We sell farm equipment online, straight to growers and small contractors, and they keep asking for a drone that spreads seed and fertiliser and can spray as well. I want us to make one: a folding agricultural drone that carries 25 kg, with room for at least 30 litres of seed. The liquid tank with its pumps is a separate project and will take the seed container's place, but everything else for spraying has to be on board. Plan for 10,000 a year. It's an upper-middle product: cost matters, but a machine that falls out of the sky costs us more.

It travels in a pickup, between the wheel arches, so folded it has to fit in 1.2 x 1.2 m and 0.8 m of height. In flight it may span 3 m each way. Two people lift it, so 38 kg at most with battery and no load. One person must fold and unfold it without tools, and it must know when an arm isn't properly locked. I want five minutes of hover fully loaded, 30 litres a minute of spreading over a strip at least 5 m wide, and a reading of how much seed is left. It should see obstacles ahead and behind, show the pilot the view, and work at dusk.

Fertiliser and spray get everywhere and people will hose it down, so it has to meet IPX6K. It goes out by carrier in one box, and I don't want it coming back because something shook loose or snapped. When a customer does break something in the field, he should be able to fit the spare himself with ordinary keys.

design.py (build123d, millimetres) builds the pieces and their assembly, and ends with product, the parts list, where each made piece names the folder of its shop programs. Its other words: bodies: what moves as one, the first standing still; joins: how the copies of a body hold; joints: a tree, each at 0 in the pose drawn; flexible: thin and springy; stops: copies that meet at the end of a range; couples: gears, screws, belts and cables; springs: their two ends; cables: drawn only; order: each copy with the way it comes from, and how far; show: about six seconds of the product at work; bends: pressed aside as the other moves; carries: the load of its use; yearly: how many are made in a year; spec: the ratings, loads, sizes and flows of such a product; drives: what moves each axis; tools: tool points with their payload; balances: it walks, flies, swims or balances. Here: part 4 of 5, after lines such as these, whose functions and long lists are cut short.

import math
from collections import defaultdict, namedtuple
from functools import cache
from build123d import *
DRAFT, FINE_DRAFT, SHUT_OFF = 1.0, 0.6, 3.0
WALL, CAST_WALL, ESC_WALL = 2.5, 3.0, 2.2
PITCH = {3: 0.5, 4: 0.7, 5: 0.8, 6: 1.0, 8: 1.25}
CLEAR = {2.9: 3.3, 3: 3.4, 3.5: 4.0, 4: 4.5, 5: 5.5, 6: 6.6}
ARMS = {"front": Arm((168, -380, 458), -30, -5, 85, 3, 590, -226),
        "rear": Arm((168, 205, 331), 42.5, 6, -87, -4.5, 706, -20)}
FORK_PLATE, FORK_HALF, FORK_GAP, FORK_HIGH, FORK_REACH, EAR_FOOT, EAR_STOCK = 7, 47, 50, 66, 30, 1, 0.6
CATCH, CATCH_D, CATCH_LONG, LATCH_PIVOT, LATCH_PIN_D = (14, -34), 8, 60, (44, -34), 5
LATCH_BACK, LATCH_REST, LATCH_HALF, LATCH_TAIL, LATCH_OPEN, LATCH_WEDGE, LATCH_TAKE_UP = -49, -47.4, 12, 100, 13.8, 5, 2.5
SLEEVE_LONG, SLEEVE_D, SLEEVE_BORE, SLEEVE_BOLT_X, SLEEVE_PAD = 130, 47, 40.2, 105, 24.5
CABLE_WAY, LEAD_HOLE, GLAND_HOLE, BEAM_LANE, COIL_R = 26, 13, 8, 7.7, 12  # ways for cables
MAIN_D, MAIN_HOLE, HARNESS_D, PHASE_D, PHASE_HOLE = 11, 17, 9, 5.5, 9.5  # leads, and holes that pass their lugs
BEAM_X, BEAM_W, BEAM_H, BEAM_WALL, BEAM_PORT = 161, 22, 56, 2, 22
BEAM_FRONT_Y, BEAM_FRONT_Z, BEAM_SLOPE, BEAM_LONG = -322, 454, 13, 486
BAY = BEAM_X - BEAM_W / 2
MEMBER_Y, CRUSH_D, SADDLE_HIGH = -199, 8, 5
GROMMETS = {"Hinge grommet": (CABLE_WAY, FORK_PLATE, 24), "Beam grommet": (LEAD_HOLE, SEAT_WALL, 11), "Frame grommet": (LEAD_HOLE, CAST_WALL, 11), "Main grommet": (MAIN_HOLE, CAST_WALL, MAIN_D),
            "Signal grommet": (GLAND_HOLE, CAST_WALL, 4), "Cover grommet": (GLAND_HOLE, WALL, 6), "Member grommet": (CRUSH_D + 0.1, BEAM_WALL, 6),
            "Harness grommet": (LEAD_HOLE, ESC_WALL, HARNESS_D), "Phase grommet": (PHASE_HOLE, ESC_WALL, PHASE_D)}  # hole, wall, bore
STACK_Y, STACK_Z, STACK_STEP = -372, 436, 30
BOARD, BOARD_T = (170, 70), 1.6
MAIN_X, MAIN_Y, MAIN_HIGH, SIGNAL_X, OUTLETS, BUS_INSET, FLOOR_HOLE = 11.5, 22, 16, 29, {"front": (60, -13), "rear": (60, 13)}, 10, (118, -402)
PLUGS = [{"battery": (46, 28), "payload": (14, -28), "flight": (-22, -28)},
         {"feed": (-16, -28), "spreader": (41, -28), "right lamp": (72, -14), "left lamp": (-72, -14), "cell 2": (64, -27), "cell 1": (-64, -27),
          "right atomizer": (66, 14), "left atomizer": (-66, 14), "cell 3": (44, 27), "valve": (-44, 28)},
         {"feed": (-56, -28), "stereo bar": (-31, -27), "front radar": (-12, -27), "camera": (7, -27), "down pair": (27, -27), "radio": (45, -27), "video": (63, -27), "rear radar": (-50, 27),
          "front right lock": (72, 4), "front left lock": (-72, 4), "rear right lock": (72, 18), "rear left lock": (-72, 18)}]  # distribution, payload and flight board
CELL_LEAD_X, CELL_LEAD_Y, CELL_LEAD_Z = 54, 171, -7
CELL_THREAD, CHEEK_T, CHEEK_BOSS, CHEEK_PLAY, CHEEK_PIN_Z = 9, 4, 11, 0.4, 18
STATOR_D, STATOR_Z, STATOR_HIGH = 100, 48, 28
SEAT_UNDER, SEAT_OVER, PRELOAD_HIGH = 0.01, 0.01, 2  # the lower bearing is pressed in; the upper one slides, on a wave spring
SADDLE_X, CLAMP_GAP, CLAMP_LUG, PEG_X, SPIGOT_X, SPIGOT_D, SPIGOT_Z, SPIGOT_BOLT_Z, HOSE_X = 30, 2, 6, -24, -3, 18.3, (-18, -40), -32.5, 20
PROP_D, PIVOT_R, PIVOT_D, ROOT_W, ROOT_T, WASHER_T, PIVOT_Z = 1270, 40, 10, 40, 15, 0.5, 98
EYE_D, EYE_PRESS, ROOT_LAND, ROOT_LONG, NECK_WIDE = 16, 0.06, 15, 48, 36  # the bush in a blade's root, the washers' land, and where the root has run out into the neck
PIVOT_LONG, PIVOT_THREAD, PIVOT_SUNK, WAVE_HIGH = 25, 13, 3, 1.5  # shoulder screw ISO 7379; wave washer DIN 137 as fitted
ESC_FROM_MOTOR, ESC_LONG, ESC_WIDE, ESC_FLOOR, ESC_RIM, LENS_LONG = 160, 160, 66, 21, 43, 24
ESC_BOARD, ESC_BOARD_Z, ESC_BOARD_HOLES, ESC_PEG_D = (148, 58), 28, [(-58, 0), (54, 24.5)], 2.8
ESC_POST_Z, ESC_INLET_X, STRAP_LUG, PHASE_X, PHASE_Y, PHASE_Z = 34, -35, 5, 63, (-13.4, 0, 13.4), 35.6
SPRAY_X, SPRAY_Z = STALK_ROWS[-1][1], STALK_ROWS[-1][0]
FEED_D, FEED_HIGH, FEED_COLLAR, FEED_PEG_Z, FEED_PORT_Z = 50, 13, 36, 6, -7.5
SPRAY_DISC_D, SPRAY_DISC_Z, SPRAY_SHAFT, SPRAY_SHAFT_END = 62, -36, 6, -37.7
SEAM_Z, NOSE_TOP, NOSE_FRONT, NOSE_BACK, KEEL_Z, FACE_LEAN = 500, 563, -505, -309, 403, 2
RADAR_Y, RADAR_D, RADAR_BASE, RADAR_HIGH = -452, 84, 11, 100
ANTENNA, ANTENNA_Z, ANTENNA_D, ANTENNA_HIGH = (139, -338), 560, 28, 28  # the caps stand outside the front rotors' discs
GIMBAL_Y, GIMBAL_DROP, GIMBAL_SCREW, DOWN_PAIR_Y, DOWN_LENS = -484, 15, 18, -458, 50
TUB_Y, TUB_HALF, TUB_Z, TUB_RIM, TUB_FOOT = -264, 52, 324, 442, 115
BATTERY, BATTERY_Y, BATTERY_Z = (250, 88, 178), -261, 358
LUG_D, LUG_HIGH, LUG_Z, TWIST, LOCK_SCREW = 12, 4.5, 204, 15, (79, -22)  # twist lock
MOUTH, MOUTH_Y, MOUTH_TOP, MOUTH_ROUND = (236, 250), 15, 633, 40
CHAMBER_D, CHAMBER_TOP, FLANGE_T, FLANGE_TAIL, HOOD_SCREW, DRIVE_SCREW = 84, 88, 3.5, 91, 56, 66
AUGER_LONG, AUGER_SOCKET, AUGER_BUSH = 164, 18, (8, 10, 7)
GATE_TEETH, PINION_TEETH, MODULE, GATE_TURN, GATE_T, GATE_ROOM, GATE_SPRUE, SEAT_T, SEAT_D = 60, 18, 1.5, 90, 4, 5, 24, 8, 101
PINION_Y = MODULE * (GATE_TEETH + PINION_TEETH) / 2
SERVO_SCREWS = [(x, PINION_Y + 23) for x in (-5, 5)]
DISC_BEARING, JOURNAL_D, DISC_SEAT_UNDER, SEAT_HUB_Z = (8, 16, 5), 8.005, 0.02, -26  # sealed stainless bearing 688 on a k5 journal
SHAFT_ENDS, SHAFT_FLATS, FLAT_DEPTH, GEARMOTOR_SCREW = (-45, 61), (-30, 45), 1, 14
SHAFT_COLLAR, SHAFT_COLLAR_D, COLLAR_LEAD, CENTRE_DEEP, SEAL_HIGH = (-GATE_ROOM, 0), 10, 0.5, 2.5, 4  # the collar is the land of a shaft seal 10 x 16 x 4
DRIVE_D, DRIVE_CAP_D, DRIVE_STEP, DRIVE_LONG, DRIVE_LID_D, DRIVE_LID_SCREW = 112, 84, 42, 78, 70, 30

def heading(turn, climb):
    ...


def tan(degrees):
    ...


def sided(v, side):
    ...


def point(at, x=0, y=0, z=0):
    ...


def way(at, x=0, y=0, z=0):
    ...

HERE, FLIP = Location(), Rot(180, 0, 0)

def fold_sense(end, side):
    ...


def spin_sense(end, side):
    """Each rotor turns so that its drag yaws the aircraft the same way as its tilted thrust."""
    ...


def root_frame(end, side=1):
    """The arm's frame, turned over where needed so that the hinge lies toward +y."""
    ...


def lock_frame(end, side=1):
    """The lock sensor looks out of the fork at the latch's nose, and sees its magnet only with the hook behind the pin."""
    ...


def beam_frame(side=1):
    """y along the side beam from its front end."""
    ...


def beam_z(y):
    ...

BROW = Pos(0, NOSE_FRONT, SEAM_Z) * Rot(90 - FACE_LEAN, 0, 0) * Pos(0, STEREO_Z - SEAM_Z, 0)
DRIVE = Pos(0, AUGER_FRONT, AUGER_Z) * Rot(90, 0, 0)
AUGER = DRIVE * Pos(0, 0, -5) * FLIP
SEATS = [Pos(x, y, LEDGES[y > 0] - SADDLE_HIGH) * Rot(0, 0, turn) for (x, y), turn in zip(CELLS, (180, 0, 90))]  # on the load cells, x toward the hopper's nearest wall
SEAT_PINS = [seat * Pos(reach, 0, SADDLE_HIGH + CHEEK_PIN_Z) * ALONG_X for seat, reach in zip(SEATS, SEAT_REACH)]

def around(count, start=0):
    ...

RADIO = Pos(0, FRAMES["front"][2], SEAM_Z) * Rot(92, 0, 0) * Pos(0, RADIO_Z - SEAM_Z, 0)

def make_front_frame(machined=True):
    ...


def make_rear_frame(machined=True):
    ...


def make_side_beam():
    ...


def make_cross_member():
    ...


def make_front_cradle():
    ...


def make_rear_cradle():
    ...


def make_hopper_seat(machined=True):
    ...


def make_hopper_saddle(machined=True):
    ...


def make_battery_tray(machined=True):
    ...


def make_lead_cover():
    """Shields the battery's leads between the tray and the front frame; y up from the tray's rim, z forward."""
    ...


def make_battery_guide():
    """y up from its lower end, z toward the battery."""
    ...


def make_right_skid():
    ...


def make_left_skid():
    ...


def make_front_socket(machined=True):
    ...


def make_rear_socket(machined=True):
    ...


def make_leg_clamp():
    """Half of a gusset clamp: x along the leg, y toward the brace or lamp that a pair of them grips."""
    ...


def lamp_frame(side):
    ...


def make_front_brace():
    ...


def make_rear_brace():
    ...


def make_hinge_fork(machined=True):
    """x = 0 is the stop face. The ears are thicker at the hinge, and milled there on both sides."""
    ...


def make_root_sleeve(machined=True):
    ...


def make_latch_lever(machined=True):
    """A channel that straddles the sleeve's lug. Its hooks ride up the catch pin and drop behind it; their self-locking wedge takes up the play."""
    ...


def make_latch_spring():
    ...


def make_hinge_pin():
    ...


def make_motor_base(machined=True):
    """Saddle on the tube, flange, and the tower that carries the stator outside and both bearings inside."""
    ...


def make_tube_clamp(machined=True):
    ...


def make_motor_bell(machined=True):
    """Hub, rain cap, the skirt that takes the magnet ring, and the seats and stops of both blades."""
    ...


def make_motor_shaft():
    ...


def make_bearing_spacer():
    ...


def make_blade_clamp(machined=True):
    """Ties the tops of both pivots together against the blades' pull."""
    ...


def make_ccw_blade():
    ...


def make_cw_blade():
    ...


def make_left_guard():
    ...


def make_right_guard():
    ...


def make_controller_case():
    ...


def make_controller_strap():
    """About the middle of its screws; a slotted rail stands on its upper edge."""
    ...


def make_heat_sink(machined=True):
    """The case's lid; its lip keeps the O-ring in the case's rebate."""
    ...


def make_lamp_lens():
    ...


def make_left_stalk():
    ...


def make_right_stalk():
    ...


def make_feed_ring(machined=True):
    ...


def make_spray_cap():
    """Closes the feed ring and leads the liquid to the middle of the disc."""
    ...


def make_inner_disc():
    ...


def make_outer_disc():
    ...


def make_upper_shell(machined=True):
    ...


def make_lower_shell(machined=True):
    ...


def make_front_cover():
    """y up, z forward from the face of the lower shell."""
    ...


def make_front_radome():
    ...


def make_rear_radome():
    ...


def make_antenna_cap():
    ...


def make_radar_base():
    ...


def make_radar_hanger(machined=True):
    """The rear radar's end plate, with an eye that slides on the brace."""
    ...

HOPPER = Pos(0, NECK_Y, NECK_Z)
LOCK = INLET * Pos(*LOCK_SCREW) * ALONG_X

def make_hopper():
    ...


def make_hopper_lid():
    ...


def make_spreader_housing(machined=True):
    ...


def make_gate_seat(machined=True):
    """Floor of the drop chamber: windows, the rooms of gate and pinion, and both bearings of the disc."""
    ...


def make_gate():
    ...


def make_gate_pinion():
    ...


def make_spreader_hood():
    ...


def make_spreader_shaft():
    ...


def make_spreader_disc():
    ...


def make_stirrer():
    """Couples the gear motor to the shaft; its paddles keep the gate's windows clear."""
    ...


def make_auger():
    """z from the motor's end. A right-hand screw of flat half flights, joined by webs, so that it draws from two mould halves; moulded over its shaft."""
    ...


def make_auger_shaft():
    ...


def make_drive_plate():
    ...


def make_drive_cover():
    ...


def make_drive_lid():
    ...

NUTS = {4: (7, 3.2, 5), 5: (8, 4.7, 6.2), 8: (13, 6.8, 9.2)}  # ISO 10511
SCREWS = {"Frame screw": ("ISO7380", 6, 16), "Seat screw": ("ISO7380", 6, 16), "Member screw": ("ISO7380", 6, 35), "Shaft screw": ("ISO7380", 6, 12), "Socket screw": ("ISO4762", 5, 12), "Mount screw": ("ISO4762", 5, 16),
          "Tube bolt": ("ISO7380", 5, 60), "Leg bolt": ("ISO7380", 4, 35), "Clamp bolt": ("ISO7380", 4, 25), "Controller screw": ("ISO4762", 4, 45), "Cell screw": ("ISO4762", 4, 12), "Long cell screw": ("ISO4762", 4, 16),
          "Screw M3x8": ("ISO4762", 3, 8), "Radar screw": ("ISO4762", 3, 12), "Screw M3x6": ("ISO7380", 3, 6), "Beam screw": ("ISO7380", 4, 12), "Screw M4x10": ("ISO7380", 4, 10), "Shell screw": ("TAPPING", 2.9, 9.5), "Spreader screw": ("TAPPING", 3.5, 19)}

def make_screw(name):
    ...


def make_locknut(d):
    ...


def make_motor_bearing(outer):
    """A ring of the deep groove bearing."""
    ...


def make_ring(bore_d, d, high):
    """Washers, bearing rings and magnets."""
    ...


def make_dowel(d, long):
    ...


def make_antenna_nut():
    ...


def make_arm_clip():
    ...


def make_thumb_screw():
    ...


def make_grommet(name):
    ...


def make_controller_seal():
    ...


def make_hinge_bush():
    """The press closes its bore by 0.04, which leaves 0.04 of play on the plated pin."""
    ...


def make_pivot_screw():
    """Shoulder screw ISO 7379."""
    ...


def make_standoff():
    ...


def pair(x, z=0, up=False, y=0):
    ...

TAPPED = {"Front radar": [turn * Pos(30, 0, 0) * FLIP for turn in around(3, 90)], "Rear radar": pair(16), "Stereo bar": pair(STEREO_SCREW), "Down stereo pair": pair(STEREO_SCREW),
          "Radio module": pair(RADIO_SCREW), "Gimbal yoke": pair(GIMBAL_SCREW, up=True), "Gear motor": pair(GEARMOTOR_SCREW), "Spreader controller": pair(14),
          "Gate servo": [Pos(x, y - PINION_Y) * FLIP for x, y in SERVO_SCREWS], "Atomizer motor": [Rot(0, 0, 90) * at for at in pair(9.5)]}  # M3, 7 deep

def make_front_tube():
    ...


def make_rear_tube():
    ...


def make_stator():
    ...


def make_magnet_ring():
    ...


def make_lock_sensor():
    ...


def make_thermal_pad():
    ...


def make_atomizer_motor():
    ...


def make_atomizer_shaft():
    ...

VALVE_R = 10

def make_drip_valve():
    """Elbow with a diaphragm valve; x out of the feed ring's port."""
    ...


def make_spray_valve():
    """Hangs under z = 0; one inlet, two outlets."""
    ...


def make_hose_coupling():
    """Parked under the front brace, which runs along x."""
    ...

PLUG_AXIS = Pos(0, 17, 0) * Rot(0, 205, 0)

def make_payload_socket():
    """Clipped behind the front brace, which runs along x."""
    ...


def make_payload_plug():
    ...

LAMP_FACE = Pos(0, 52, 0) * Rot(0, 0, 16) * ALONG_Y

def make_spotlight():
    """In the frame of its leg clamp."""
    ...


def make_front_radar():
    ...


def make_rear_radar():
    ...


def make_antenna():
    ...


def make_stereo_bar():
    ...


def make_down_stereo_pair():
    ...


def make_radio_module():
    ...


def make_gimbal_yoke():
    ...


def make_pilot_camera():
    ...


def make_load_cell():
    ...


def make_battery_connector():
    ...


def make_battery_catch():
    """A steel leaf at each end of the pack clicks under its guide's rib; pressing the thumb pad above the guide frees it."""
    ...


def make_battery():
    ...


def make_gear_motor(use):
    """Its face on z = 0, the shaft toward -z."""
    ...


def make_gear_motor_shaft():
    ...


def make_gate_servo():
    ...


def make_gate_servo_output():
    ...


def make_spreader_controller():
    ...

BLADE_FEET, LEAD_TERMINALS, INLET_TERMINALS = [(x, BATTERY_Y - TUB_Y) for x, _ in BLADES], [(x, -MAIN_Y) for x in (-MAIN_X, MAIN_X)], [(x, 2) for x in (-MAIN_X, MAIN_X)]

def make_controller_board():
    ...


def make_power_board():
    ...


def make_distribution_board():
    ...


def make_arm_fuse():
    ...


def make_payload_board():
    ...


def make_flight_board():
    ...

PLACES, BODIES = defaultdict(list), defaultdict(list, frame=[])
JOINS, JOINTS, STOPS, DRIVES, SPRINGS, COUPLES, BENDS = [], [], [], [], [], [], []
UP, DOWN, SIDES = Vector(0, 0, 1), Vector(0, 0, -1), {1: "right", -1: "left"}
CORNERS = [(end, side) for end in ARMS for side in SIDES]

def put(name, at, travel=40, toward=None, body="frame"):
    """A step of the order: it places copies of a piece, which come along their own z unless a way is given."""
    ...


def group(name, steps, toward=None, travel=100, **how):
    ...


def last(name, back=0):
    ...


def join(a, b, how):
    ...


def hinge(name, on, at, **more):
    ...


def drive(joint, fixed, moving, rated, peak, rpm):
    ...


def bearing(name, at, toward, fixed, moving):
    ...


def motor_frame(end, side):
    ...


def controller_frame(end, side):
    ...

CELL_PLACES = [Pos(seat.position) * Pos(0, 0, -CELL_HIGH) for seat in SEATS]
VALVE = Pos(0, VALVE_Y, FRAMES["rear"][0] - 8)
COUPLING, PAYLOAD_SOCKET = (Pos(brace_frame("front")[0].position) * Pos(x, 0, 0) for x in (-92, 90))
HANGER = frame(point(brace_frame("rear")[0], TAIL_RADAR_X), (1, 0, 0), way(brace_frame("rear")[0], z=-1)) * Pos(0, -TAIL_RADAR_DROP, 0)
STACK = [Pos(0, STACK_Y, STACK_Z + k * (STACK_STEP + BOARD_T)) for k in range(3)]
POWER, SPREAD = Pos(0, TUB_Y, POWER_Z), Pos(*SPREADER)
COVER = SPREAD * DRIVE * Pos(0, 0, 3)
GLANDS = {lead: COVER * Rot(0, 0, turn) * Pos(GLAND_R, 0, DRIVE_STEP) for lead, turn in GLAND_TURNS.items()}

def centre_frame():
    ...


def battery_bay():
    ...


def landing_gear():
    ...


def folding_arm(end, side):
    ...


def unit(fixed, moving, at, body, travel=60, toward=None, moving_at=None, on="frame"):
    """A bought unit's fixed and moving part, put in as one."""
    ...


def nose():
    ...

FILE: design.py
def spreader():
    """The auger doses granules into the drop chamber; the gate under it lets them onto the disc."""
    at, front = SPREAD, SPREAD * DRIVE
    top, servo = at * Pos(0, 0, CHAMBER_TOP), at * Pos(0, PINION_Y, FLANGE_T)
    steps = put("Spreader housing", at) + put("Auger bush", at * AUGER * Pos(0, 0, AUGER_LONG + 1), 200, way(front, z=1))
    join("Auger bush", "Spreader housing", "press")
    steps += unit("Gear motor", "Gear motor shaft", top, "spreader disc", 80) + put("Screw M3x8", [top * s for s in pair(GEARMOTOR_SCREW, -3)], 110)
    hinge("spreader disc", "frame", at * Pos(0, 0, -15))
    drive("spreader disc", "Gear motor", "Gear motor shaft", 2, 3, 1500)
    steps += unit("Gate servo", "Gate servo output", servo, "gate pinion", 170) + put("Screw M3x8", [at * Pos(x, y) * FLIP for x, y in SERVO_SCREWS])
    steps += put("Gate pinion", at * Pos(0, PINION_Y, 0.2 - GATE_ROOM), 20, DOWN, "gate pinion") + put("Stirrer", at * Pos(0, 0, SHAFT_FLATS[1]), 100, DOWN, "spreader disc")
    # The upper bearing is pressed onto the bare shaft; the lower one goes in last, by both rings at once, with the shaft's upper end on the anvil.
    spindle = put("Spreader shaft", at, body="spreader disc") + bearing("Disc bearing", at * Pos(0, 0, -GATE_ROOM - DISC_BEARING[2]), DOWN, "frame", "spreader disc")
    seat = put("Gate seat", at) + group("spindle", spindle, UP, 70) + bearing("Disc bearing", at * Pos(0, 0, SEAT_HUB_Z), DOWN, "frame", "spreader disc")
    seat += put("Shaft seal", at * Pos(0, 0, 0.4 - GATE_ROOM), 70) + put("Gate", at * Pos(0, 0, 0.1 - GATE_ROOM), 70, body="hopper gate")
    seat += put("Slinger", at * Pos(0, 0, SHAFT_COLLAR[1]), 70, body="spreader disc")
    join("Shaft seal", "Gate seat", "press")
    join("Slinger", "Spreader shaft", "press")
    JOINS.extend([last(f"Disc bearing {race}", k), last(mate), "press"] for race, mate in (("outer", "Gate seat"), ("inner", "Spreader shaft")) for k in (0, 1))
    hinge("hopper gate", "frame", at * Pos(0, 0, -2), range=[0, GATE_TURN])
    hinge("gate pinion", "frame", servo)
    drive("hopper gate", "Gate servo", "Gate servo output", 2, 3, 15)
    COUPLES.append({"follows": "gate pinion", "drive": "hopper gate", "ratio": -GATE_TEETH / PINION_TEETH, "between": [last("Gate pinion"), last("Gate")]})
    steps += group("gate", seat, DOWN, 90) + put("Spreader hood", at, 60, DOWN) + put("Spreader screw", [at * s for s in pair(HOOD_SCREW, FLANGE_T - HOOD_SCREW * tan(FINE_DRAFT), True)], 120)
    steps += put("Spreader disc", at, 40, DOWN, "spreader disc") + put("Screw M3x8", at * Pos(0, 0, SHAFT_ENDS[0] - 3.2) * FLIP, body="spreader disc")
    feed = put("Drive plate", front) + unit("Auger motor", "Auger motor shaft", COVER, "auger") + put("Screw M3x8", [front * s for s in pair(GEARMOTOR_SCREW)])
    feed += put("Spreader controller", COVER * Pos(0, -43, 0), 80) + put("Screw M3x8", [front * s for s in pair(14, y=-43)])
    feed += group("auger screw", put("Auger shaft", at * AUGER, body="auger") + put("Auger", at * AUGER, AUGER_LONG, way(at * AUGER, z=-1), "auger"), way(at * AUGER, z=1), 40)
    join("Auger", "Auger shaft", "overmould")
    hinge("auger", "frame", front)
    drive("auger", "Auger motor", "Auger motor shaft", 1.3, 2.5, 540)
    steps += group("auger drive", feed, way(front, z=1), 210) + put("Drive cover", COVER, 90) + put("Cover grommet", list(GLANDS.values()), 60)
    steps += put("Drive lid", COVER * Pos(0, 0, DRIVE_LONG)) + put("Shell screw", [COVER * turn * Pos(DRIVE_LID_SCREW, 0, DRIVE_LONG + WALL) for turn in around(4, 45)])
    return steps + put("Spreader screw", [front * s for s in pair(DRIVE_SCREW, DRIVE_SCREW * tan(FINE_DRAFT) - FLANGE_T - 0.5)], 30)


def payload():
    steps = put("Hopper", HOPPER, 500)
    for pin in SEAT_PINS:
        steps += put("Thumb screw", pin * Pos(0, 0, CHEEK_PLAY + CHEEK_BOSS), 25)
    way_out = [[0, 0, -29], [67, 0, 0], [0, -240, 0], [-102, 0, 0], [0, -450, 0]]  # with the skids on the ground: the disc's motor goes round the hopper's neck
    steps += group("spreader", spreader(), turn={"at": HOPPER.position, "axis": UP, "angle": -TWIST}, path=way_out) + put("Thumb screw", SPREAD * LOCK, 25)
    steps += put("Payload plug", PAYLOAD_SOCKET * PLUG_AXIS, 20)
    pack = Pos(0, BATTERY_Y, BATTERY_Z)
    steps += put("Hopper lid", Pos(0, MOUTH_Y, MOUTH_TOP)) + unit("Battery", "Battery catch", pack, "frame", 330, moving_at=[pack * Rot(0, 0, 90 - 90 * side) for side in SIDES])
    join("Hopper lid", "Hopper", "snap")
    JOINS.extend([last("Battery catch", k), last("Battery guide", k), "snap"] for k in (0, 1))
    return steps


ORDER = centre_frame() + battery_bay() + landing_gear()
LIMBS = [folding_arm(*corner) for corner in CORNERS]
ORDER += [step for arm, _ in LIMBS for step in arm] + nose() + payload() + [step for _, blades in LIMBS for step in blades]


# ---------------------------------------------------------------- cables and hoses

CABLES = []
HOSE = "#d8b77a plastic"


def run(at, *points, body="frame"):
    """Points of a cable's way in one frame: (x, y, z), or (x, y, z, direction)."""
    return [(body, point(at, *p[:3]), way(at, *p[3]) if len(p) > 3 else None) for p in points]


def flank(side, *points):
    """The same in the product's frame, given for the right side."""
    return [("frame", sided(p[:3], side), sided(p[3], side).normalized() if len(p) > 3 else None) for p in points]


def back(points):
    return [(body, at, along and -along) for body, at, along in points[::-1]]


def cable(d, points, finish="black rubber"):
    at = [p[1] for p in points]
    legs = [b - a for a, b in zip(at, at[1:])]
    smooth = [a / a.length ** 2 + b / b.length ** 2 for a, b in zip(legs[:1] + legs, legs + legs[-1:])]
    CABLES.append({"d": d, "finish": finish, "through": [[body, spot, along or natural.normalized()] for (body, spot, along), natural in zip(points, smooth)]})


def plug(level, name):
    return run(STACK[level], (*PLUGS[level][name], BOARD_T + 5, UP))


def along_beam(side, slot=None, to=BEAM_LONG + 10):
    """The arm's harness takes the upper lane of a side beam; five thin leads share the lower."""
    u, v, _ = (0, BEAM_LANE, 0) if slot is None else heading(180 + 72 * slot, 0) * 3.1 - (0, BEAM_LANE, 0)
    return run(beam_frame(side), (side * u, -10, v, (0, 1, 0)), (side * u, to, v, (0, 1, 0)))


def down_arm(end, side, y, z, phase):
    """Through the hinge's grommet and past the tube bolt; a loose coil inside the tube gives the 80 mm that the fold draws out."""
    root, arm, out = root_frame(end, side), f"{end} {SIDES[side]} arm", (1, 0, 0)
    beside, start, end_x = math.copysign(9.5, y), SLEEVE_BOLT_X + 15, ARMS[end].length - ESC_FROM_MOTOR + ESC_INLET_X - 40
    quarters = 4 * round((end_x - start) / 90)
    step = (end_x - start) / quarters
    turns = [heading(phase + 90 * k, 0) * COIL_R for k in range(quarters)]
    coil = [(start + k * step, v.X, v.Y, (2 * step / math.pi, -v.Y, v.X)) for k, v in enumerate(turns) if k]
    return run(root, (-FORK_PLATE, y, z, out)) + run(root, (75, beside, z, out), (start - 8, beside, z, out), *coil, (end_x + 6, beside, z, out), body=arm)


def arm_wiring(end, side):
    arm, esc, mount = f"{end} {SIDES[side]} arm", controller_frame(end, side), motor_frame(end, side)
    x, y = OUTLETS[end]
    start = flank(side, (x + 22, STACK_Y + y, STACK_Z + 9, (1, 0, 0)))
    lead = start if end == "front" else start + flank(side, (130, STACK_Y + y - 4, 464, (1, 0, 0.3))) + along_beam(side)
    cable(HARNESS_D, lead + down_arm(end, side, -6.5, 0, 180) + run(esc, *[(ESC_INLET_X, 0, z, (0, 0, 1)) for z in (ESC_FLOOR + 1, ESC_BOARD_Z + 5)], body=arm))
    cable(2.5, run(STACK[0], (side * (x - BUS_INSET), y, BOARD_T + 5, (0, 0, 1)), (side * (x + 3), y, 20, (side, 0, 0)), (side * (x + 22), y, 14.5, (side, 0, 0))))  # the harness's bus pair
    hand = fold_sense(end, side)
    for k, v in enumerate(PHASE_Y):
        high = 19 - hand * (k - 1) * PHASE_D
        cable(PHASE_D, run(esc, *[(u, v, PHASE_Z, (1, 0, 0)) for u in (PHASE_X, ESC_LONG / 2)], body=arm)
              + run(mount, (-40, hand * 27, high, (1, 0, 0)), (-29, hand * 33, high + 1), (-14 + 6 * hand * (k - 1), hand * 43.5, STATOR_Z - 6, (0, 0, 1)), body=arm))
    sensor = run(lock_frame(end, side), (0, 0, -20, (0, 0, 1)), (0, 0, -14, (0, 0, 1)))
    lock = plug(2, f"{end} {SIDES[side]} lock")
    inside = flank(side, (92, -372, 514), (108, -392, 484)) if end == "front" else flank(side, (95, -352, 515), (146, -356, 468)) + along_beam(side, 3) + flank(side, (122, 200, 316))
    cable(2.5, lock + inside + sensor)


def spray_lines(side):
    arm, mount, hand = f"rear {SIDES[side]} arm", motor_frame("rear", side), fold_sense("rear", side)
    inlet = SPRAY_X + FEED_D / 2 + VALVE_R
    cable(11, run(VALVE, (side * 36, 0, -33, (side, 0, 0))) + flank(side, (125, 182, 331, (1, 0, 0))) + down_arm("rear", side, 5.5, 0, 0)
          + run(mount, (-12, 0, 9, (1, 0, 0)), (HOSE_X, 0, -24, (0, 0, -1)), (HOSE_X - 2, 0, -88), (8, 0, -120), (inlet, 0, SPRAY_Z + FEED_PORT_Z + 14, (0, 0, -1)), body=arm), HOSE)
    cable(3.5, plug(1, f"{SIDES[side]} atomizer") + flank(side, (80, -356, 488), (140, -356, 466)) + along_beam(side, 2) + down_arm("rear", side, -2, 9 * hand, 120 * hand)
          + run(mount, (-30, 0, -4, (1, 0, 0)), (SPIGOT_X - 4, 0, -24, (0, 0, -1)), (SPIGOT_X - 4, 0, -60, (0, 0, -1)), (-18, 0, -94), (SPRAY_X, 0, SPRAY_Z + 38, (0, 0, -1)), body=arm))


def through_floor(side, name, u, v):
    """From a plug of the payload board down through the front frame's floor."""
    x, y = FLOOR_HOLE[0] + u, FLOOR_HOLE[1] + v
    return plug(1, name) + flank(side, (abs(PLUGS[1][name][0]) + 14, -392 + v, 486, (1, 0, 0)), (92, -392 + v, 486, (1, 0, 0)), (x, y, 440, (0, 0, -1)), (x, y, 420, (0, 0, -1)))


def battery_lead(x):
    """From the power board through the tray's front wall and the front frame's floor, up to the distribution board's notch."""
    return run(POWER, *[(x, -y, MAIN_HIGH, (0, -1, 0)) for y in (MAIN_Y, TUB_HALF)]) + run(STACK[0], *[(x, MAIN_Y, z, (0, 0, 1)) for z in (-52, -6)])


def body_wiring():
    for side, word in SIDES.items():
        cable(MAIN_D, battery_lead(side * MAIN_X) + run(STACK[0], (*INLET_TERMINALS[side > 0], MAIN_HIGH, (0, -1, 0))))  # the last bend is an angled lug
        cable(4, through_floor(side, f"{word} lamp", 3.2, 0) + flank(side, (136, -412, 360)) + run(lamp_frame(side) * LAMP_FACE, (0, 27, 0, (0, 0, 1))))
        cable(3, plug(1, f"cell {1 + (side > 0)}") + flank(side, (66, -384, 486), (140, -352, 458)) + along_beam(side, 0, 112)
              + flank(side, *[(x, MEMBER_Y, beam_z(MEMBER_Y) + CELL_LEAD_Z, (-1, 0, 0)) for x in (BAY - 2, 76)], *[(CELL_LEAD_X, MEMBER_Y, CELL_PLACES[0].position.Z - z, (0, 0, 1)) for z in (12, 0)],
                      (81, MEMBER_Y, SEATS[0].position.Z - 5, (1, 0, 0))))
        cable(2.5, flank(side, (*ANTENNA, ANTENNA_Z - 9, (0, 0, -1)), (124, -385, 522), (60, -418, 512)) + run(RADIO, (side * 35, 22, 9, (0, -1, 0))))
    cable(4, battery_lead(SIGNAL_X) + run(STACK[0], (SIGNAL_X + 7, MAIN_Y + 2, 23, (1, 0.3, 0))) + back(plug(0, "battery")))
    for level, name in ((1, "payload"), (2, "flight")):
        rise, feed = Vector(PLUGS[0][name][0], -BOARD[1] / 2 - 4, BOARD_T + 5), Vector(*PLUGS[level]["feed"], BOARD_T + 5)
        crest = (rise + feed) / 2 + UP * (feed - rise).length / 2  # up past the boards' edge, and in a half circle down into the plug
        climb = [spot for at in STACK[1:level + 1] for spot in run(at, (*rise, UP))]
        cable(5, plug(0, name) + climb + run(STACK[level], (*crest, feed - rise)) + back(plug(level, "feed")))
    cable(4, plug(2, "front radar") + flank(1, (-8, -425, 528), (0, RADAR_Y + 3, NOSE_TOP - 4, (0, 0, 1)), (0, RADAR_Y + 3, NOSE_TOP + 3, (0, 0, 1))))
    cable(4, plug(2, "stereo bar") + flank(1, (-30, -425, 522), (-8, -475, 538)) + run(BROW, (0, 0, 0, (0, 0, 1))))
    cable(4, plug(2, "camera") + flank(1, (10, -422, 520), (2, -470, 480), (0, GIMBAL_Y, KEEL_Z, (0, 0, -1))))
    cable(4, plug(2, "down pair") + flank(1, (30, -422, 521), (24, -455, 480), (20, DOWN_PAIR_Y, KEEL_Z + WALL + 16, (0, 0, -1))))
    for name, x, inlet in (("radio", 42, 5), ("video", 54, 20)):
        cable(4, plug(2, name) + flank(1, (x, -414, 522)) + run(RADIO, (inlet, 22, 9, (0, -1, 0))))
    cable(3, plug(2, "rear radar") + flank(-1, (70, -342, 520), (132, -350, 474)) + along_beam(-1, 1) + flank(-1, (140, 174, 320), (110, 190, 290), (80, 216, 160))
          + run(HANGER, (0, 16, -18, (0, -1, 0)), (0, 0, 3, (0, 0, 1))))
    cable(3, plug(1, "valve") + flank(-1, (62, -334, 486), (135, -342, 470)) + along_beam(-1, 4) + flank(-1, (130, 174, 350)) + run(VALVE, (-32, -12, -14, (1, 0, 0))))
    cable(3, plug(1, "cell 3") + flank(1, (62, -334, 486), (135, -342, 470)) + along_beam(1, 4) + flank(1, (130, 174, 350), (20, 168, 352), (0, CELL_LEAD_Y - 2, 371, (0, 0, 1)), (0, 181, 381, (0, 1, 0))))
    cable(11, run(VALVE, (-18, 0, -54, (0, 0, -1))) + flank(-1, (60, 170, 274), (150, 40, 300), (152, -180, 300), (160, -330, 250)) + run(COUPLING, (-72, 22, -30, (0, -1, 0)), (-42, -10, -22, (1, 0, 0))), HOSE)


def spreader_wiring():
    gland = lambda lead, y, z: run(COVER, (20, y, z, (1, 0, 0))) + run(GLANDS[lead], (0, 0, -8, (0, 0, 1)), (0, 0, 6, (0, 0, 1)))
    inline = lambda z: run(PAYLOAD_SOCKET * PLUG_AXIS, (0, 0, z, (0, 0, 1)))
    cable(6, through_floor(1, "spreader", -2.3, 0) + flank(1, (112, -392, 330)) + inline(-22))
    cable(6, inline(54) + flank(1, (50, -345, 178), (40, -305, 175)) + back(gland("supply", -27, 8)))
    cable(5, gland("disc", -33, 14) + flank(1, (57, -286, 116), (76, -262, 114, (0, 1, 0)), (80, -120, 140), (64, -10, 215), (40, 25, 240), (20.5, 25, 242, (-1, 0, 0))))
    cable(4, gland("gate", -40, 20) + flank(1, (37, -284, 98), (50, -262, 92, (0, 1, 0)), (62, -100, 112), (56, 60, 124), (10, 90, 125, (-1, 0, 0))))
    cable(4, run(COVER, (-10, -29, 34, (0, 0, 1)), (0, -17.5, 58, (0, 1, 0))))


for corner in CORNERS:
    arm_wiring(*corner)
for hand in SIDES:
    spray_lines(hand)
body_wiring()
spreader_wiring()

if __name__ == "__main__":
    assembly = Compound(children=[
        *[at * make_front_frame() for at in PLACES["Front frame"]],  # Front frame
        *[at * make_side_beam() for at in PLACES["Side beam"]],  # Side beam
        *[at * make_cross_member() for at in PLACES["Cross member"]],  # Cross member
        *[at * make_rear_frame() for at in PLACES["Rear frame"]],  # Rear frame
        *[at * make_screw("Seat screw") for at in PLACES["Seat screw"]],  # Seat screw
        *[at * make_grommet("Beam grommet") for at in PLACES["Beam grommet"]],  # Beam grommet
        *[at * make_grommet("Frame grommet") for at in PLACES["Frame grommet"]],  # Frame grommet
        *[at * make_grommet("Main grommet") for at in PLACES["Main grommet"]],  # Main grommet
        *[at * make_grommet("Signal grommet") for at in PLACES["Signal grommet"]],  # Signal grommet
        *[at * make_ring(6.2, CRUSH_D, BEAM_W) for at in PLACES["Crush sleeve"]],  # Crush sleeve
        *[at * make_screw("Member screw") for at in PLACES["Member screw"]],  # Member screw
        *[at * make_grommet("Member grommet") for at in PLACES["Member grommet"]],  # Member grommet
        *[at * make_ring(3.4, CLEAR[5] + 0.3, 13) for at in PLACES["Lead sleeve"]],  # Lead sleeve
        *[at * make_load_cell() for at in PLACES["Load cell"]],  # Load cell
        *[at * make_screw("Long cell screw") for at in PLACES["Long cell screw"]],  # Long cell screw
        *[at * make_screw("Cell screw") for at in PLACES["Cell screw"]],  # Cell screw
        *[at * make_hopper_saddle() for at in PLACES["Hopper saddle"]],  # Hopper saddle
        *[at * make_hopper_seat() for at in PLACES["Hopper seat"]],  # Hopper seat
        *[at * make_screw("Screw M4x10") for at in PLACES["Screw M4x10"]],  # Screw M4x10
        *[at * make_screw("Screw M3x6") for at in PLACES["Screw M3x6"]],  # Screw M3x6
        *[at * make_spray_valve() for at in PLACES["Spray valve"]],  # Spray valve
        *[at * make_radio_module() for at in PLACES["Radio module"]],  # Radio module
        *[at * make_screw("Screw M3x8") for at in PLACES["Screw M3x8"]],  # Screw M3x8
        *[at * make_battery_tray() for at in PLACES["Battery tray"]],  # Battery tray
        *[at * make_lead_cover() for at in PLACES["Lead cover"]],  # Lead cover
        *[at * make_power_board() for at in PLACES["Power board"]],  # Power board
        *[at * make_battery_connector() for at in PLACES["Battery connector"]],  # Battery connector
        *[at * make_screw("Shell screw") for at in PLACES["Shell screw"]],  # Shell screw
        *[at * make_screw("Beam screw") for at in PLACES["Beam screw"]],  # Beam screw
        *[at * make_battery_guide() for at in PLACES["Battery guide"]],  # Battery guide
        *[at * make_right_skid() for at in PLACES["Right skid"]],  # Right skid
        *[at * make_front_socket() for at in PLACES["Front socket"]],  # Front socket
        *[at * make_screw("Leg bolt") for at in PLACES["Leg bolt"]],  # Leg bolt
        *[at * make_locknut(4) for at in PLACES["Locknut M4"]],  # Locknut M4
        *[at * make_rear_socket() for at in PLACES["Rear socket"]],  # Rear socket
        *[at * make_screw("Socket screw") for at in PLACES["Socket screw"]],  # Socket screw
        *[at * make_left_skid() for at in PLACES["Left skid"]],  # Left skid
        *[at * make_front_brace() for at in PLACES["Front brace"]],  # Front brace
        *[at * make_hose_coupling() for at in PLACES["Hose coupling"]],  # Hose coupling
        *[at * make_payload_socket() for at in PLACES["Payload socket"]],  # Payload socket
        *[at * make_payload_plug() for at in PLACES["Payload plug"]],  # Payload plug
        *[at * make_rear_brace() for at in PLACES["Rear brace"]],  # Rear brace
        *[at * make_radar_hanger() for at in PLACES["Radar hanger"]],  # Radar hanger
        *[at * make_screw("Clamp bolt") for at in PLACES["Clamp bolt"]],  # Clamp bolt
        *[at * make_rear_radar() for at in PLACES["Rear radar"]],  # Rear radar
        *[at * make_rear_radome() for at in PLACES["Rear radome"]],  # Rear radome
        *[at * make_leg_clamp() for at in PLACES["Leg clamp"]],  # Leg clamp
        *[at * make_spotlight() for at in PLACES["Spotlight"]],  # Spotlight
        *[at * make_front_cradle() for at in PLACES["Front cradle"]],  # Front cradle
        *[at * make_arm_clip() for at in PLACES["Arm clip"]],  # Arm clip
        *[at * make_hinge_fork() for at in PLACES["Hinge fork"]],  # Hinge fork
        *[at * make_screw("Frame screw") for at in PLACES["Frame screw"]],  # Frame screw
        *[at * make_lock_sensor() for at in PLACES["Lock sensor"]],  # Lock sensor
        *[at * make_grommet("Hinge grommet") for at in PLACES["Hinge grommet"]],  # Hinge grommet
        *[at * make_dowel(CATCH_D, CATCH_LONG) for at in PLACES["Catch pin"]],  # Catch pin
        *[at * make_root_sleeve() for at in PLACES["Root sleeve"]],  # Root sleeve
        *[at * make_ring(0, 4, 2) for at in PLACES["Lock magnet"]],  # Lock magnet
        *[at * make_hinge_bush() for at in PLACES["Hinge bush"]],  # Hinge bush
        *[at * make_front_tube() for at in PLACES["Front tube"]],  # Front tube
        *[at * make_screw("Tube bolt") for at in PLACES["Tube bolt"]],  # Tube bolt
        *[at * make_locknut(5) for at in PLACES["Locknut M5"]],  # Locknut M5
        *[at * make_controller_case() for at in PLACES["Controller case"]],  # Controller case
        *[at * make_grommet("Harness grommet") for at in PLACES["Harness grommet"]],  # Harness grommet
        *[at * make_grommet("Phase grommet") for at in PLACES["Phase grommet"]],  # Phase grommet
        *[at * make_controller_board() for at in PLACES["Controller board"]],  # Controller board
        *[at * make_controller_seal() for at in PLACES["Controller seal"]],  # Controller seal
        *[at * make_lamp_lens() for at in PLACES["Red lens"]],  # Red lens
        *[at * make_heat_sink() for at in PLACES["Heat sink"]],  # Heat sink
        *[at * make_thermal_pad() for at in PLACES["Thermal pad"]],  # Thermal pad
        *[at * make_controller_strap() for at in PLACES["Controller strap"]],  # Controller strap
        *[at * make_screw("Controller screw") for at in PLACES["Controller screw"]],  # Controller screw
        *[at * make_motor_base() for at in PLACES["Motor base"]],  # Motor base
        *[at * make_motor_bearing(True) for at in PLACES["Motor bearing outer"]],  # Motor bearing outer
        *[at * make_motor_bearing(False) for at in PLACES["Motor bearing inner"]],  # Motor bearing inner
        *[at * make_bearing_spacer() for at in PLACES["Bearing spacer"]],  # Bearing spacer
        *[at * make_ring(26.5, 31.5, PRELOAD_HIGH) for at in PLACES["Preload spring"]],  # Preload spring
        *[at * make_stator() for at in PLACES["Stator"]],  # Stator
        *[at * make_motor_bell() for at in PLACES["Motor bell"]],  # Motor bell
        *[at * make_magnet_ring() for at in PLACES["Magnet ring"]],  # Magnet ring
        *[at * make_motor_shaft() for at in PLACES["Motor shaft"]],  # Motor shaft
        *[at * make_ring(6.4, 18, 1.6) for at in PLACES["Shaft washer"]],  # Shaft washer
        *[at * make_screw("Shaft screw") for at in PLACES["Shaft screw"]],  # Shaft screw
        *[at * make_tube_clamp() for at in PLACES["Tube clamp"]],  # Tube clamp
        *[at * make_screw("Mount screw") for at in PLACES["Mount screw"]],  # Mount screw

        *[at * make_left_guard() for at in PLACES["Left guard"]],  # Left guard
        *[at * make_right_guard() for at in PLACES["Right guard"]],  # Right guard
        *[at * make_hinge_pin() for at in PLACES["Hinge pin"]],  # Hinge pin
        *[at * make_ring(10.5, 20, 2) for at in PLACES["Hinge washer"]],  # Hinge washer
        *[at * make_locknut(8) for at in PLACES["Locknut M8"]],  # Locknut M8
        *[at * make_latch_spring() for at in PLACES["Latch spring"]],  # Latch spring
        *[at * make_latch_lever() for at in PLACES["Latch lever"]],  # Latch lever
        *[at * make_dowel(LATCH_PIN_D, 2 * LATCH_HALF) for at in PLACES["Latch pin"]],  # Latch pin
        *[at * make_ring(10.2, 30, WASHER_T) for at in PLACES["Blade washer"]],  # Blade washer
        *[at * make_ring(PIVOT_D + 0.04, EYE_D, ROOT_T) for at in PLACES["Blade bush"]],  # Blade bush
        *[at * make_ccw_blade() for at in PLACES["CCW blade"]],  # CCW blade
        *[at * make_blade_clamp() for at in PLACES["Blade clamp"]],  # Blade clamp
        *[at * make_ring(10.5, 21, WAVE_HIGH) for at in PLACES["Wave washer"]],  # Wave washer
        *[at * make_pivot_screw() for at in PLACES["Pivot screw"]],  # Pivot screw
        *[at * make_cw_blade() for at in PLACES["CW blade"]],  # CW blade
        *[at * make_rear_cradle() for at in PLACES["Rear cradle"]],  # Rear cradle
        *[at * make_rear_tube() for at in PLACES["Rear tube"]],  # Rear tube
        *[at * make_lamp_lens() for at in PLACES["Green lens"]],  # Green lens
        *[at * make_ring(13, 16, 5) for at in PLACES["Hose sleeve"]],  # Hose sleeve
        *[at * make_feed_ring() for at in PLACES["Feed ring"]],  # Feed ring
        *[at * make_atomizer_motor() for at in PLACES["Atomizer motor"]],  # Atomizer motor
        *[at * make_atomizer_shaft() for at in PLACES["Atomizer shaft"]],  # Atomizer shaft
        *[at * make_drip_valve() for at in PLACES["Drip valve"]],  # Drip valve
        *[at * make_spray_cap() for at in PLACES["Spray cap"]],  # Spray cap
        *[at * make_inner_disc() for at in PLACES["Inner disc"]],  # Inner disc
        *[at * make_outer_disc() for at in PLACES["Outer disc"]],  # Outer disc
        *[at * make_ring(3.2, 9, 0.8) for at in PLACES["Disc washer"]],  # Disc washer
        *[at * make_left_stalk() for at in PLACES["Left stalk"]],  # Left stalk
        *[at * make_right_stalk() for at in PLACES["Right stalk"]],  # Right stalk
        *[at * make_distribution_board() for at in PLACES["Distribution board"]],  # Distribution board
        *[at * make_arm_fuse() for at in PLACES["Arm fuse"]],  # Arm fuse
        *[at * make_standoff() for at in PLACES["Standoff"]],  # Standoff
        *[at * make_payload_board() for at in PLACES["Payload board"]],  # Payload board
        *[at * make_flight_board() for at in PLACES["Flight board"]],  # Flight board
        *[at * make_upper_shell() for at in PLACES["Upper shell"]],  # Upper shell
        *[at * make_stereo_bar() for at in PLACES["Stereo bar"]],  # Stereo bar
        *[at * make_radar_base() for at in PLACES["Radar base"]],  # Radar base
        *[at * make_front_radar() for at in PLACES["Front radar"]],  # Front radar
        *[at * make_screw("Radar screw") for at in PLACES["Radar screw"]],  # Radar screw
        *[at * make_front_radome() for at in PLACES["Front radome"]],  # Front radome
        *[at * make_antenna() for at in PLACES["Antenna"]],  # Antenna
        *[at * make_antenna_nut() for at in PLACES["Antenna nut"]],  # Antenna nut
        *[at * make_antenna_cap() for at in PLACES["Antenna cap"]],  # Antenna cap
        *[at * make_lower_shell() for at in PLACES["Lower shell"]],  # Lower shell
        *[at * make_gimbal_yoke() for at in PLACES["Gimbal yoke"]],  # Gimbal yoke
        *[at * make_pilot_camera() for at in PLACES["Pilot camera"]],  # Pilot camera
        *[at * make_down_stereo_pair() for at in PLACES["Down stereo pair"]],  # Down stereo pair
        *[at * make_front_cover() for at in PLACES["Front cover"]],  # Front cover
        *[at * make_hopper() for at in PLACES["Hopper"]],  # Hopper
        *[at * make_spreader_housing() for at in PLACES["Spreader housing"]],  # Spreader housing
        *[at * make_gear_motor("disc") for at in PLACES["Gear motor"]],  # Gear motor
        *[at * make_gear_motor_shaft() for at in PLACES["Gear motor shaft"]],  # Gear motor shaft
        *[at * make_gate_servo() for at in PLACES["Gate servo"]],  # Gate servo
        *[at * make_gate_servo_output() for at in PLACES["Gate servo output"]],  # Gate servo output
        *[at * make_gate_pinion() for at in PLACES["Gate pinion"]],  # Gate pinion
        *[at * make_stirrer() for at in PLACES["Stirrer"]],  # Stirrer
        *[at * make_gate_seat() for at in PLACES["Gate seat"]],  # Gate seat
        *[at * make_ring(11, 16, 5) for at in PLACES["Disc bearing outer"]],  # Disc bearing outer
        *[at * make_ring(8, 10.6, 5) for at in PLACES["Disc bearing inner"]],  # Disc bearing inner
        *[at * make_gate() for at in PLACES["Gate"]],  # Gate
        *[at * make_spreader_shaft() for at in PLACES["Spreader shaft"]],  # Spreader shaft
        *[at * make_ring(SHAFT_COLLAR_D, DISC_BEARING[1] + 0.05, SEAL_HIGH) for at in PLACES["Shaft seal"]],  # Shaft seal
        *[at * make_ring(DISC_BEARING[0] - 0.3, 24, 2) for at in PLACES["Slinger"]],  # Slinger
        *[at * make_spreader_hood() for at in PLACES["Spreader hood"]],  # Spreader hood
        *[at * make_screw("Spreader screw") for at in PLACES["Spreader screw"]],  # Spreader screw
        *[at * make_spreader_disc() for at in PLACES["Spreader disc"]],  # Spreader disc
        *[at * make_drive_plate() for at in PLACES["Drive plate"]],  # Drive plate
        *[at * make_gear_motor("auger") for at in PLACES["Auger motor"]],  # Auger motor
        *[at * make_gear_motor_shaft() for at in PLACES["Auger motor shaft"]],  # Auger motor shaft
        *[at * make_spreader_controller() for at in PLACES["Spreader controller"]],  # Spreader controller
        *[at * make_auger() for at in PLACES["Auger"]],  # Auger
        *[at * make_auger_shaft() for at in PLACES["Auger shaft"]],  # Auger shaft
        *[at * make_ring(AUGER_BUSH[0] + 0.1, *AUGER_BUSH[1:]) for at in PLACES["Auger bush"]],  # Auger bush
        *[at * make_drive_cover() for at in PLACES["Drive cover"]],  # Drive cover
        *[at * make_drive_lid() for at in PLACES["Drive lid"]],  # Drive lid
        *[at * make_grommet("Cover grommet") for at in PLACES["Cover grommet"]],  # Cover grommet
        *[at * make_thumb_screw() for at in PLACES["Thumb screw"]],  # Thumb screw
        *[at * make_hopper_lid() for at in PLACES["Hopper lid"]],  # Hopper lid
        *[at * make_battery() for at in PLACES["Battery"]],  # Battery
        *[at * make_battery_catch() for at in PLACES["Battery catch"]],  # Battery catch
    ])

NYLON, ALLOY, ACETAL, STAINLESS, PROFILE, TUBE = "PA6-GF30", "aluminium A380", "acetal (POM)", "stainless steel 304", "aluminium 6063-T6", "aluminium 6061-T6"
BLACK, BLACK_PAINT, CHARCOAL, GREY, IVORY, OLIVE = "#1c1f24 plastic", "#1c1f24 paint", "#30343b plastic", "#999ca1 plastic", "#ece6d6 plastic", "#66622f plastic"
ROTOR_MOTOR = "frameless brushless motor 100 x 28, 59 rpm/V, 52 V 4600 W"
SPRAY_MOTOR = "sealed brushless motor 28 mm with driver, 52 V 160 W"
DISC_MOTOR = "sealed brushless planetary gear motor 42 mm 6:1, 52 V 400 W"
AUGER_MOTOR = "brushless planetary gear motor 36 mm 14:1, 52 V 100 W"
GATE_SERVO = "sealed bus servo 40 x 20 with 360 degree angle sensor, 12 V 1 N m"
GIMBAL = "pilot camera on a one-axis servo gimbal, 12 V 4 W"
PAYLOAD_CONNECTOR = "sealed in-line bayonet connector, 6 ways, 60 V 20 A, with tube clip"
BATTERY_PACK = "lithium battery 14S 52.2 V 15.5 Ah with protection board, thermistor, fuse, switch and two spring catches"


def made(folder, material, finish):
    return {"folder": folder, "material": material, "finish": finish}


def thread(d, at, deep, male=False, pitch=None):
    return {"male": male, "d": d, "pitch": pitch or PITCH[d], "from": at.position, "to": point(at, z=-deep)}


def bought(what, finish, material, grams, holes=None, threads=()):
    threads = [*threads, *(thread(3, at, 7) for at in TAPPED.get(holes, ()))]
    return {"bought": what, "finish": finish, "material": material, "grams": grams, **({"threads": threads} if threads else {})}


SHOW_TURNS = 8


def at_work(turns, **more):
    rotors = {f"{end} {SIDES[side]} rotor": 360 * turns * spin_sense(end, side) for end, side in CORNERS}
    return rotors | {"spreader disc": 270 * turns, "auger": 90 * turns, "left atomizer": 720 * turns, "right atomizer": -720 * turns} | {k.replace("_", " "): v for k, v in more.items()}


product = {
    "name": "Folding four-rotor spreading and spraying drone",
    "yearly": 10000,
    "pieces": {
        "Front frame": made("front_frame", ALLOY, BLACK_PAINT),
        "Rear frame": made("rear_frame", ALLOY, BLACK_PAINT),
        "Side beam": made("side_beam", PROFILE, BLACK_PAINT),
        "Cross member": made("cross_member", PROFILE, BLACK_PAINT),
        "Front cradle": made("front_cradle", NYLON, BLACK),
        "Rear cradle": made("rear_cradle", NYLON, BLACK),
        "Battery tray": made("battery_tray", NYLON, CHARCOAL),
        "Lead cover": made("lead_cover", NYLON, CHARCOAL),
        "Battery guide": made("battery_guide", NYLON, BLACK),
        "Hopper saddle": made("hopper_saddle", NYLON, BLACK),
        "Hopper seat": made("hopper_seat", NYLON, BLACK),
        "Right skid": made("right_skid", TUBE, BLACK_PAINT),
        "Left skid": made("left_skid", TUBE, BLACK_PAINT),
        "Front socket": made("front_socket", ALLOY, BLACK_PAINT),
        "Rear socket": made("rear_socket", ALLOY, BLACK_PAINT),
        "Leg clamp": made("leg_clamp", NYLON, BLACK),
        "Front brace": made("front_brace", TUBE, BLACK_PAINT),
        "Rear brace": made("rear_brace", TUBE, BLACK_PAINT),
        "Hinge fork": made("hinge_fork", ALLOY, BLACK_PAINT),
        "Root sleeve": made("root_sleeve", ALLOY, BLACK_PAINT),
        "Latch lever": made("latch_lever", ALLOY, "dark grey paint"),
        "Hinge pin": made("hinge_pin", "bolt steel 23MnB4", "nickel"),
        "Latch spring": made("latch_spring", STAINLESS, "stainless steel"),
        "Motor base": made("motor_base", ALLOY, BLACK_PAINT),
        "Tube clamp": made("tube_clamp", ALLOY, BLACK_PAINT),
        "Motor bell": made("motor_bell", ALLOY, "#8e9094 paint"),
        "Motor shaft": made("motor_shaft", STAINLESS, "stainless steel"),
        "Bearing spacer": made("bearing_spacer", TUBE, "aluminium"),
        "Blade clamp": made("blade_clamp", ALLOY, "#8e9094 paint"),
        "CCW blade": made("ccw_blade", "PA6-CF30", CHARCOAL),
        "CW blade": made("cw_blade", "PA6-CF30", CHARCOAL),
        "Left guard": made("left_guard", NYLON, BLACK),
        "Right guard": made("right_guard", NYLON, BLACK),
        "Controller case": made("controller_case", NYLON, BLACK),
        "Controller strap": made("controller_strap", NYLON, BLACK),
        "Heat sink": made("heat_sink", ALLOY, "#4d5359 paint"),
        "Green lens": made("lamp_lens", "PC", "#19e06a plastic"),
        "Red lens": made("lamp_lens", "PC", "#c0281e plastic"),
        "Left stalk": made("left_stalk", NYLON, CHARCOAL),
        "Right stalk": made("right_stalk", NYLON, CHARCOAL),
        "Feed ring": made("feed_ring", "PP", "#e2682a plastic"),
        "Spray cap": made("spray_cap", "PP", BLACK),
        "Inner disc": made("inner_disc", ACETAL, CHARCOAL),
        "Outer disc": made("outer_disc", ACETAL, CHARCOAL),
        "Upper shell": made("upper_shell", "PC-ABS", GREY),
        "Lower shell": made("lower_shell", "PC-ABS", GREY),
        "Front cover": made("front_cover", "PC-ABS", GREY),
        "Front radome": made("front_radome", "ASA", GREY),
        "Rear radome": made("rear_radome", "ASA", OLIVE),
        "Antenna cap": made("antenna_cap", "ASA", GREY),
        "Radar base": made("radar_base", "ASA", CHARCOAL),
        "Radar hanger": made("radar_hanger", NYLON, BLACK),
        "Hopper": made("hopper", "HDPE", IVORY),
        "Hopper lid": made("hopper_lid", "PP", IVORY),
        "Spreader housing": made("spreader_housing", NYLON, BLACK),
        "Gate seat": made("gate_seat", NYLON, BLACK),
        "Gate": made("gate", ACETAL, IVORY),
        "Gate pinion": made("gate_pinion", "sintered stainless steel", "stainless steel"),
        "Spreader hood": made("spreader_hood", NYLON, OLIVE),
        "Spreader shaft": made("spreader_shaft", STAINLESS, "stainless steel"),
        "Spreader disc": made("spreader_disc", NYLON, "#3b3520 plastic"),
        "Stirrer": made("stirrer", NYLON, BLACK),
        "Auger": made("auger", NYLON, BLACK),
        "Drive plate": made("drive_plate", NYLON, BLACK),
        "Drive cover": made("drive_cover", NYLON, BLACK),
        "Drive lid": made("drive_lid", NYLON, BLACK),
        "Controller board": made("controller_board", "FR4", "green plastic"),
        "Power board": made("power_board", "FR4", "green plastic"),
        "Distribution board": made("distribution_board", "FR4", "green plastic"),
        "Payload board": made("payload_board", "FR4", "green plastic"),
        "Flight board": made("flight_board", "FR4", "green plastic"),
        **{name: {"bought": f"{kind} {'' if kind == 'TAPPING' else 'M'}{d}x{long}", "finish": "stainless steel"} for name, (kind, d, long) in SCREWS.items()},
        **{f"Locknut M{d}": {"bought": f"ISO10511 M{d}", "finish": "stainless steel"} for d in NUTS},
        **{name: bought(f"rubber grommet for a {hole} mm hole in a {wall} mm wall, bore {way_d}", "black rubber", "rubber EPDM", hole / 20) for name, (hole, wall, way_d) in GROMMETS.items()},
        "Antenna nut": {"bought": "ISO4035 M10x0.75"},
        "Catch pin": bought("hardened dowel pin ISO 8734, 8 m6 x 60, stainless C1", "stainless steel", "stainless steel 420", 23),
        "Latch pin": {"bought": "ISO2338 5x24", "finish": "stainless steel"},
        "Lock magnet": {"bought": "MAGNET 4x2"},
        "Motor bearing inner": {"bought": "BEARING 6002"},
        "Motor bearing outer": {"bought": "BEARING 6002"},
        "Disc bearing inner": {"bought": "BEARING 688"},
        "Disc bearing outer": {"bought": "BEARING 688"},
        "Shaft washer": bought("large washer ISO 7093, 6.4 x 18", "stainless steel", STAINLESS, 3),
        "Blade washer": bought("PTFE thrust washer 10.2 x 30 x 0.5", IVORY, "PTFE", 0.7),
        "Blade bush": bought("sintered bronze bush 10 x 16 x 15", "brass", "brass C360", 12),
        "Pivot screw": bought("shoulder screw ISO 7379, 10 x 25, class 12.9, zinc flake coated, with locking patch", "zinc flake steel", "alloy steel 42CrMo4", 30, threads=[thread(8, Pos(0, 0, -PIVOT_LONG), PIVOT_THREAD, True)]),
        "Wave washer": bought("wave spring washer DIN 137 B10, 2.1 high when free", "stainless steel", "stainless spring steel 301", 2),
        "Preload spring": bought("wave spring washer for a 32 mm bearing seat, 3.5 high when free", "stainless steel", "stainless spring steel 301", 0.7),
        "Hinge washer": {"bought": "ISO7089 M10", "finish": "stainless steel"},
        "Disc washer": bought("large washer ISO 7093, 3.2 x 9", "stainless steel", STAINLESS, 0.4),
        "Crush sleeve": bought("round spacer 8 x 6.2 x 22", "stainless steel", STAINLESS, 3.5),
        "Lead sleeve": bought("rubber cable sleeve 3.4 x 5.8 x 13", "black rubber", "rubber EPDM", 0.3),
        "Hose sleeve": bought("rubber cable sleeve 13 x 16 x 5", "black rubber", "rubber EPDM", 0.4),
        "Thumb screw": bought("knurled thumb screw DIN 653, 5 x 16, with locking patch", "blackened steel", STAINLESS, 12, threads=[thread(5, HERE, 16, True)]),
        "Arm clip": bought("coated spring tool clip for 40 mm tube", BLACK, "spring steel", 24) | {"flexible": True},
        "Hinge bush": bought("flanged wrapped bush ISO 3547, 10 x 12 x 17, bronze lined with PTFE", "brass", "brass C360", 6),
        "Standoff": bought("hexagon spacer, male and female, 30 long", "brass", "brass C360", 6, threads=[thread(3, HERE, 6, True), thread(3, Pos(0, 0, STACK_STEP), 8)]),
        "Front tube": bought("carbon fibre tube 40 x 36, lined at one end, cut and drilled, short", "#2b303a plastic", "carbon fibre", 230),
        "Rear tube": bought("carbon fibre tube 40 x 36, lined at one end, cut and drilled, long", "#2b303a plastic", "carbon fibre", 270),
        "Stator": bought(ROTOR_MOTOR, "copper", "copper", 820),
        "Magnet ring": bought(ROTOR_MOTOR, "#b4b4b2 paint", "steel", 360),
        "Lock sensor": bought("Hall switch, 6 mm barrel, 3.3 V", BLACK, "PBT-GF30", 3),
        "Thermal pad": bought("soft thermal gap pad 5 mm, 5 W/mK", "#7f9bb5 plastic", "silicone", 22),
        "Controller seal": bought("O-ring 135 x 1.5", "black rubber", "rubber EPDM", 0.9),
        "Atomizer motor": bought(SPRAY_MOTOR, BLACK_PAINT, "aluminium", 85, "Atomizer motor"),
        "Atomizer shaft": bought(SPRAY_MOTOR, "stainless steel", STAINLESS, 15, threads=[thread(3, Pos(0, 0, SPRAY_SHAFT_END) * FLIP, 8)]),
        "Drip valve": bought("anti-drip diaphragm valve elbow for 8 mm hose", "#d8b77a plastic", "PP", 6),
        "Spray valve": bought("twin solenoid valve for 8 mm hose, 52 V 8 W", BLACK, "PP", 170),
        "Hose coupling": bought("dry-break hose coupling with strainer and tube clips", "#d9d0c8 plastic", "PP", 55),
        "Payload socket": bought(PAYLOAD_CONNECTOR, BLACK, "PA6", 18),
        "Payload plug": bought(PAYLOAD_CONNECTOR, BLACK, "PA6", 16),
        "Spotlight": bought("LED spotlight with driver, 10 lenses, 52 V 20 W", CHARCOAL, "aluminium", 95),
        "Front radar": bought("phased-array radar module, 52 V 12 W", CHARCOAL, "aluminium", 290, "Front radar"),
        "Rear radar": bought("phased-array radar module, 52 V 6 W", CHARCOAL, "aluminium", 160, "Rear radar"),
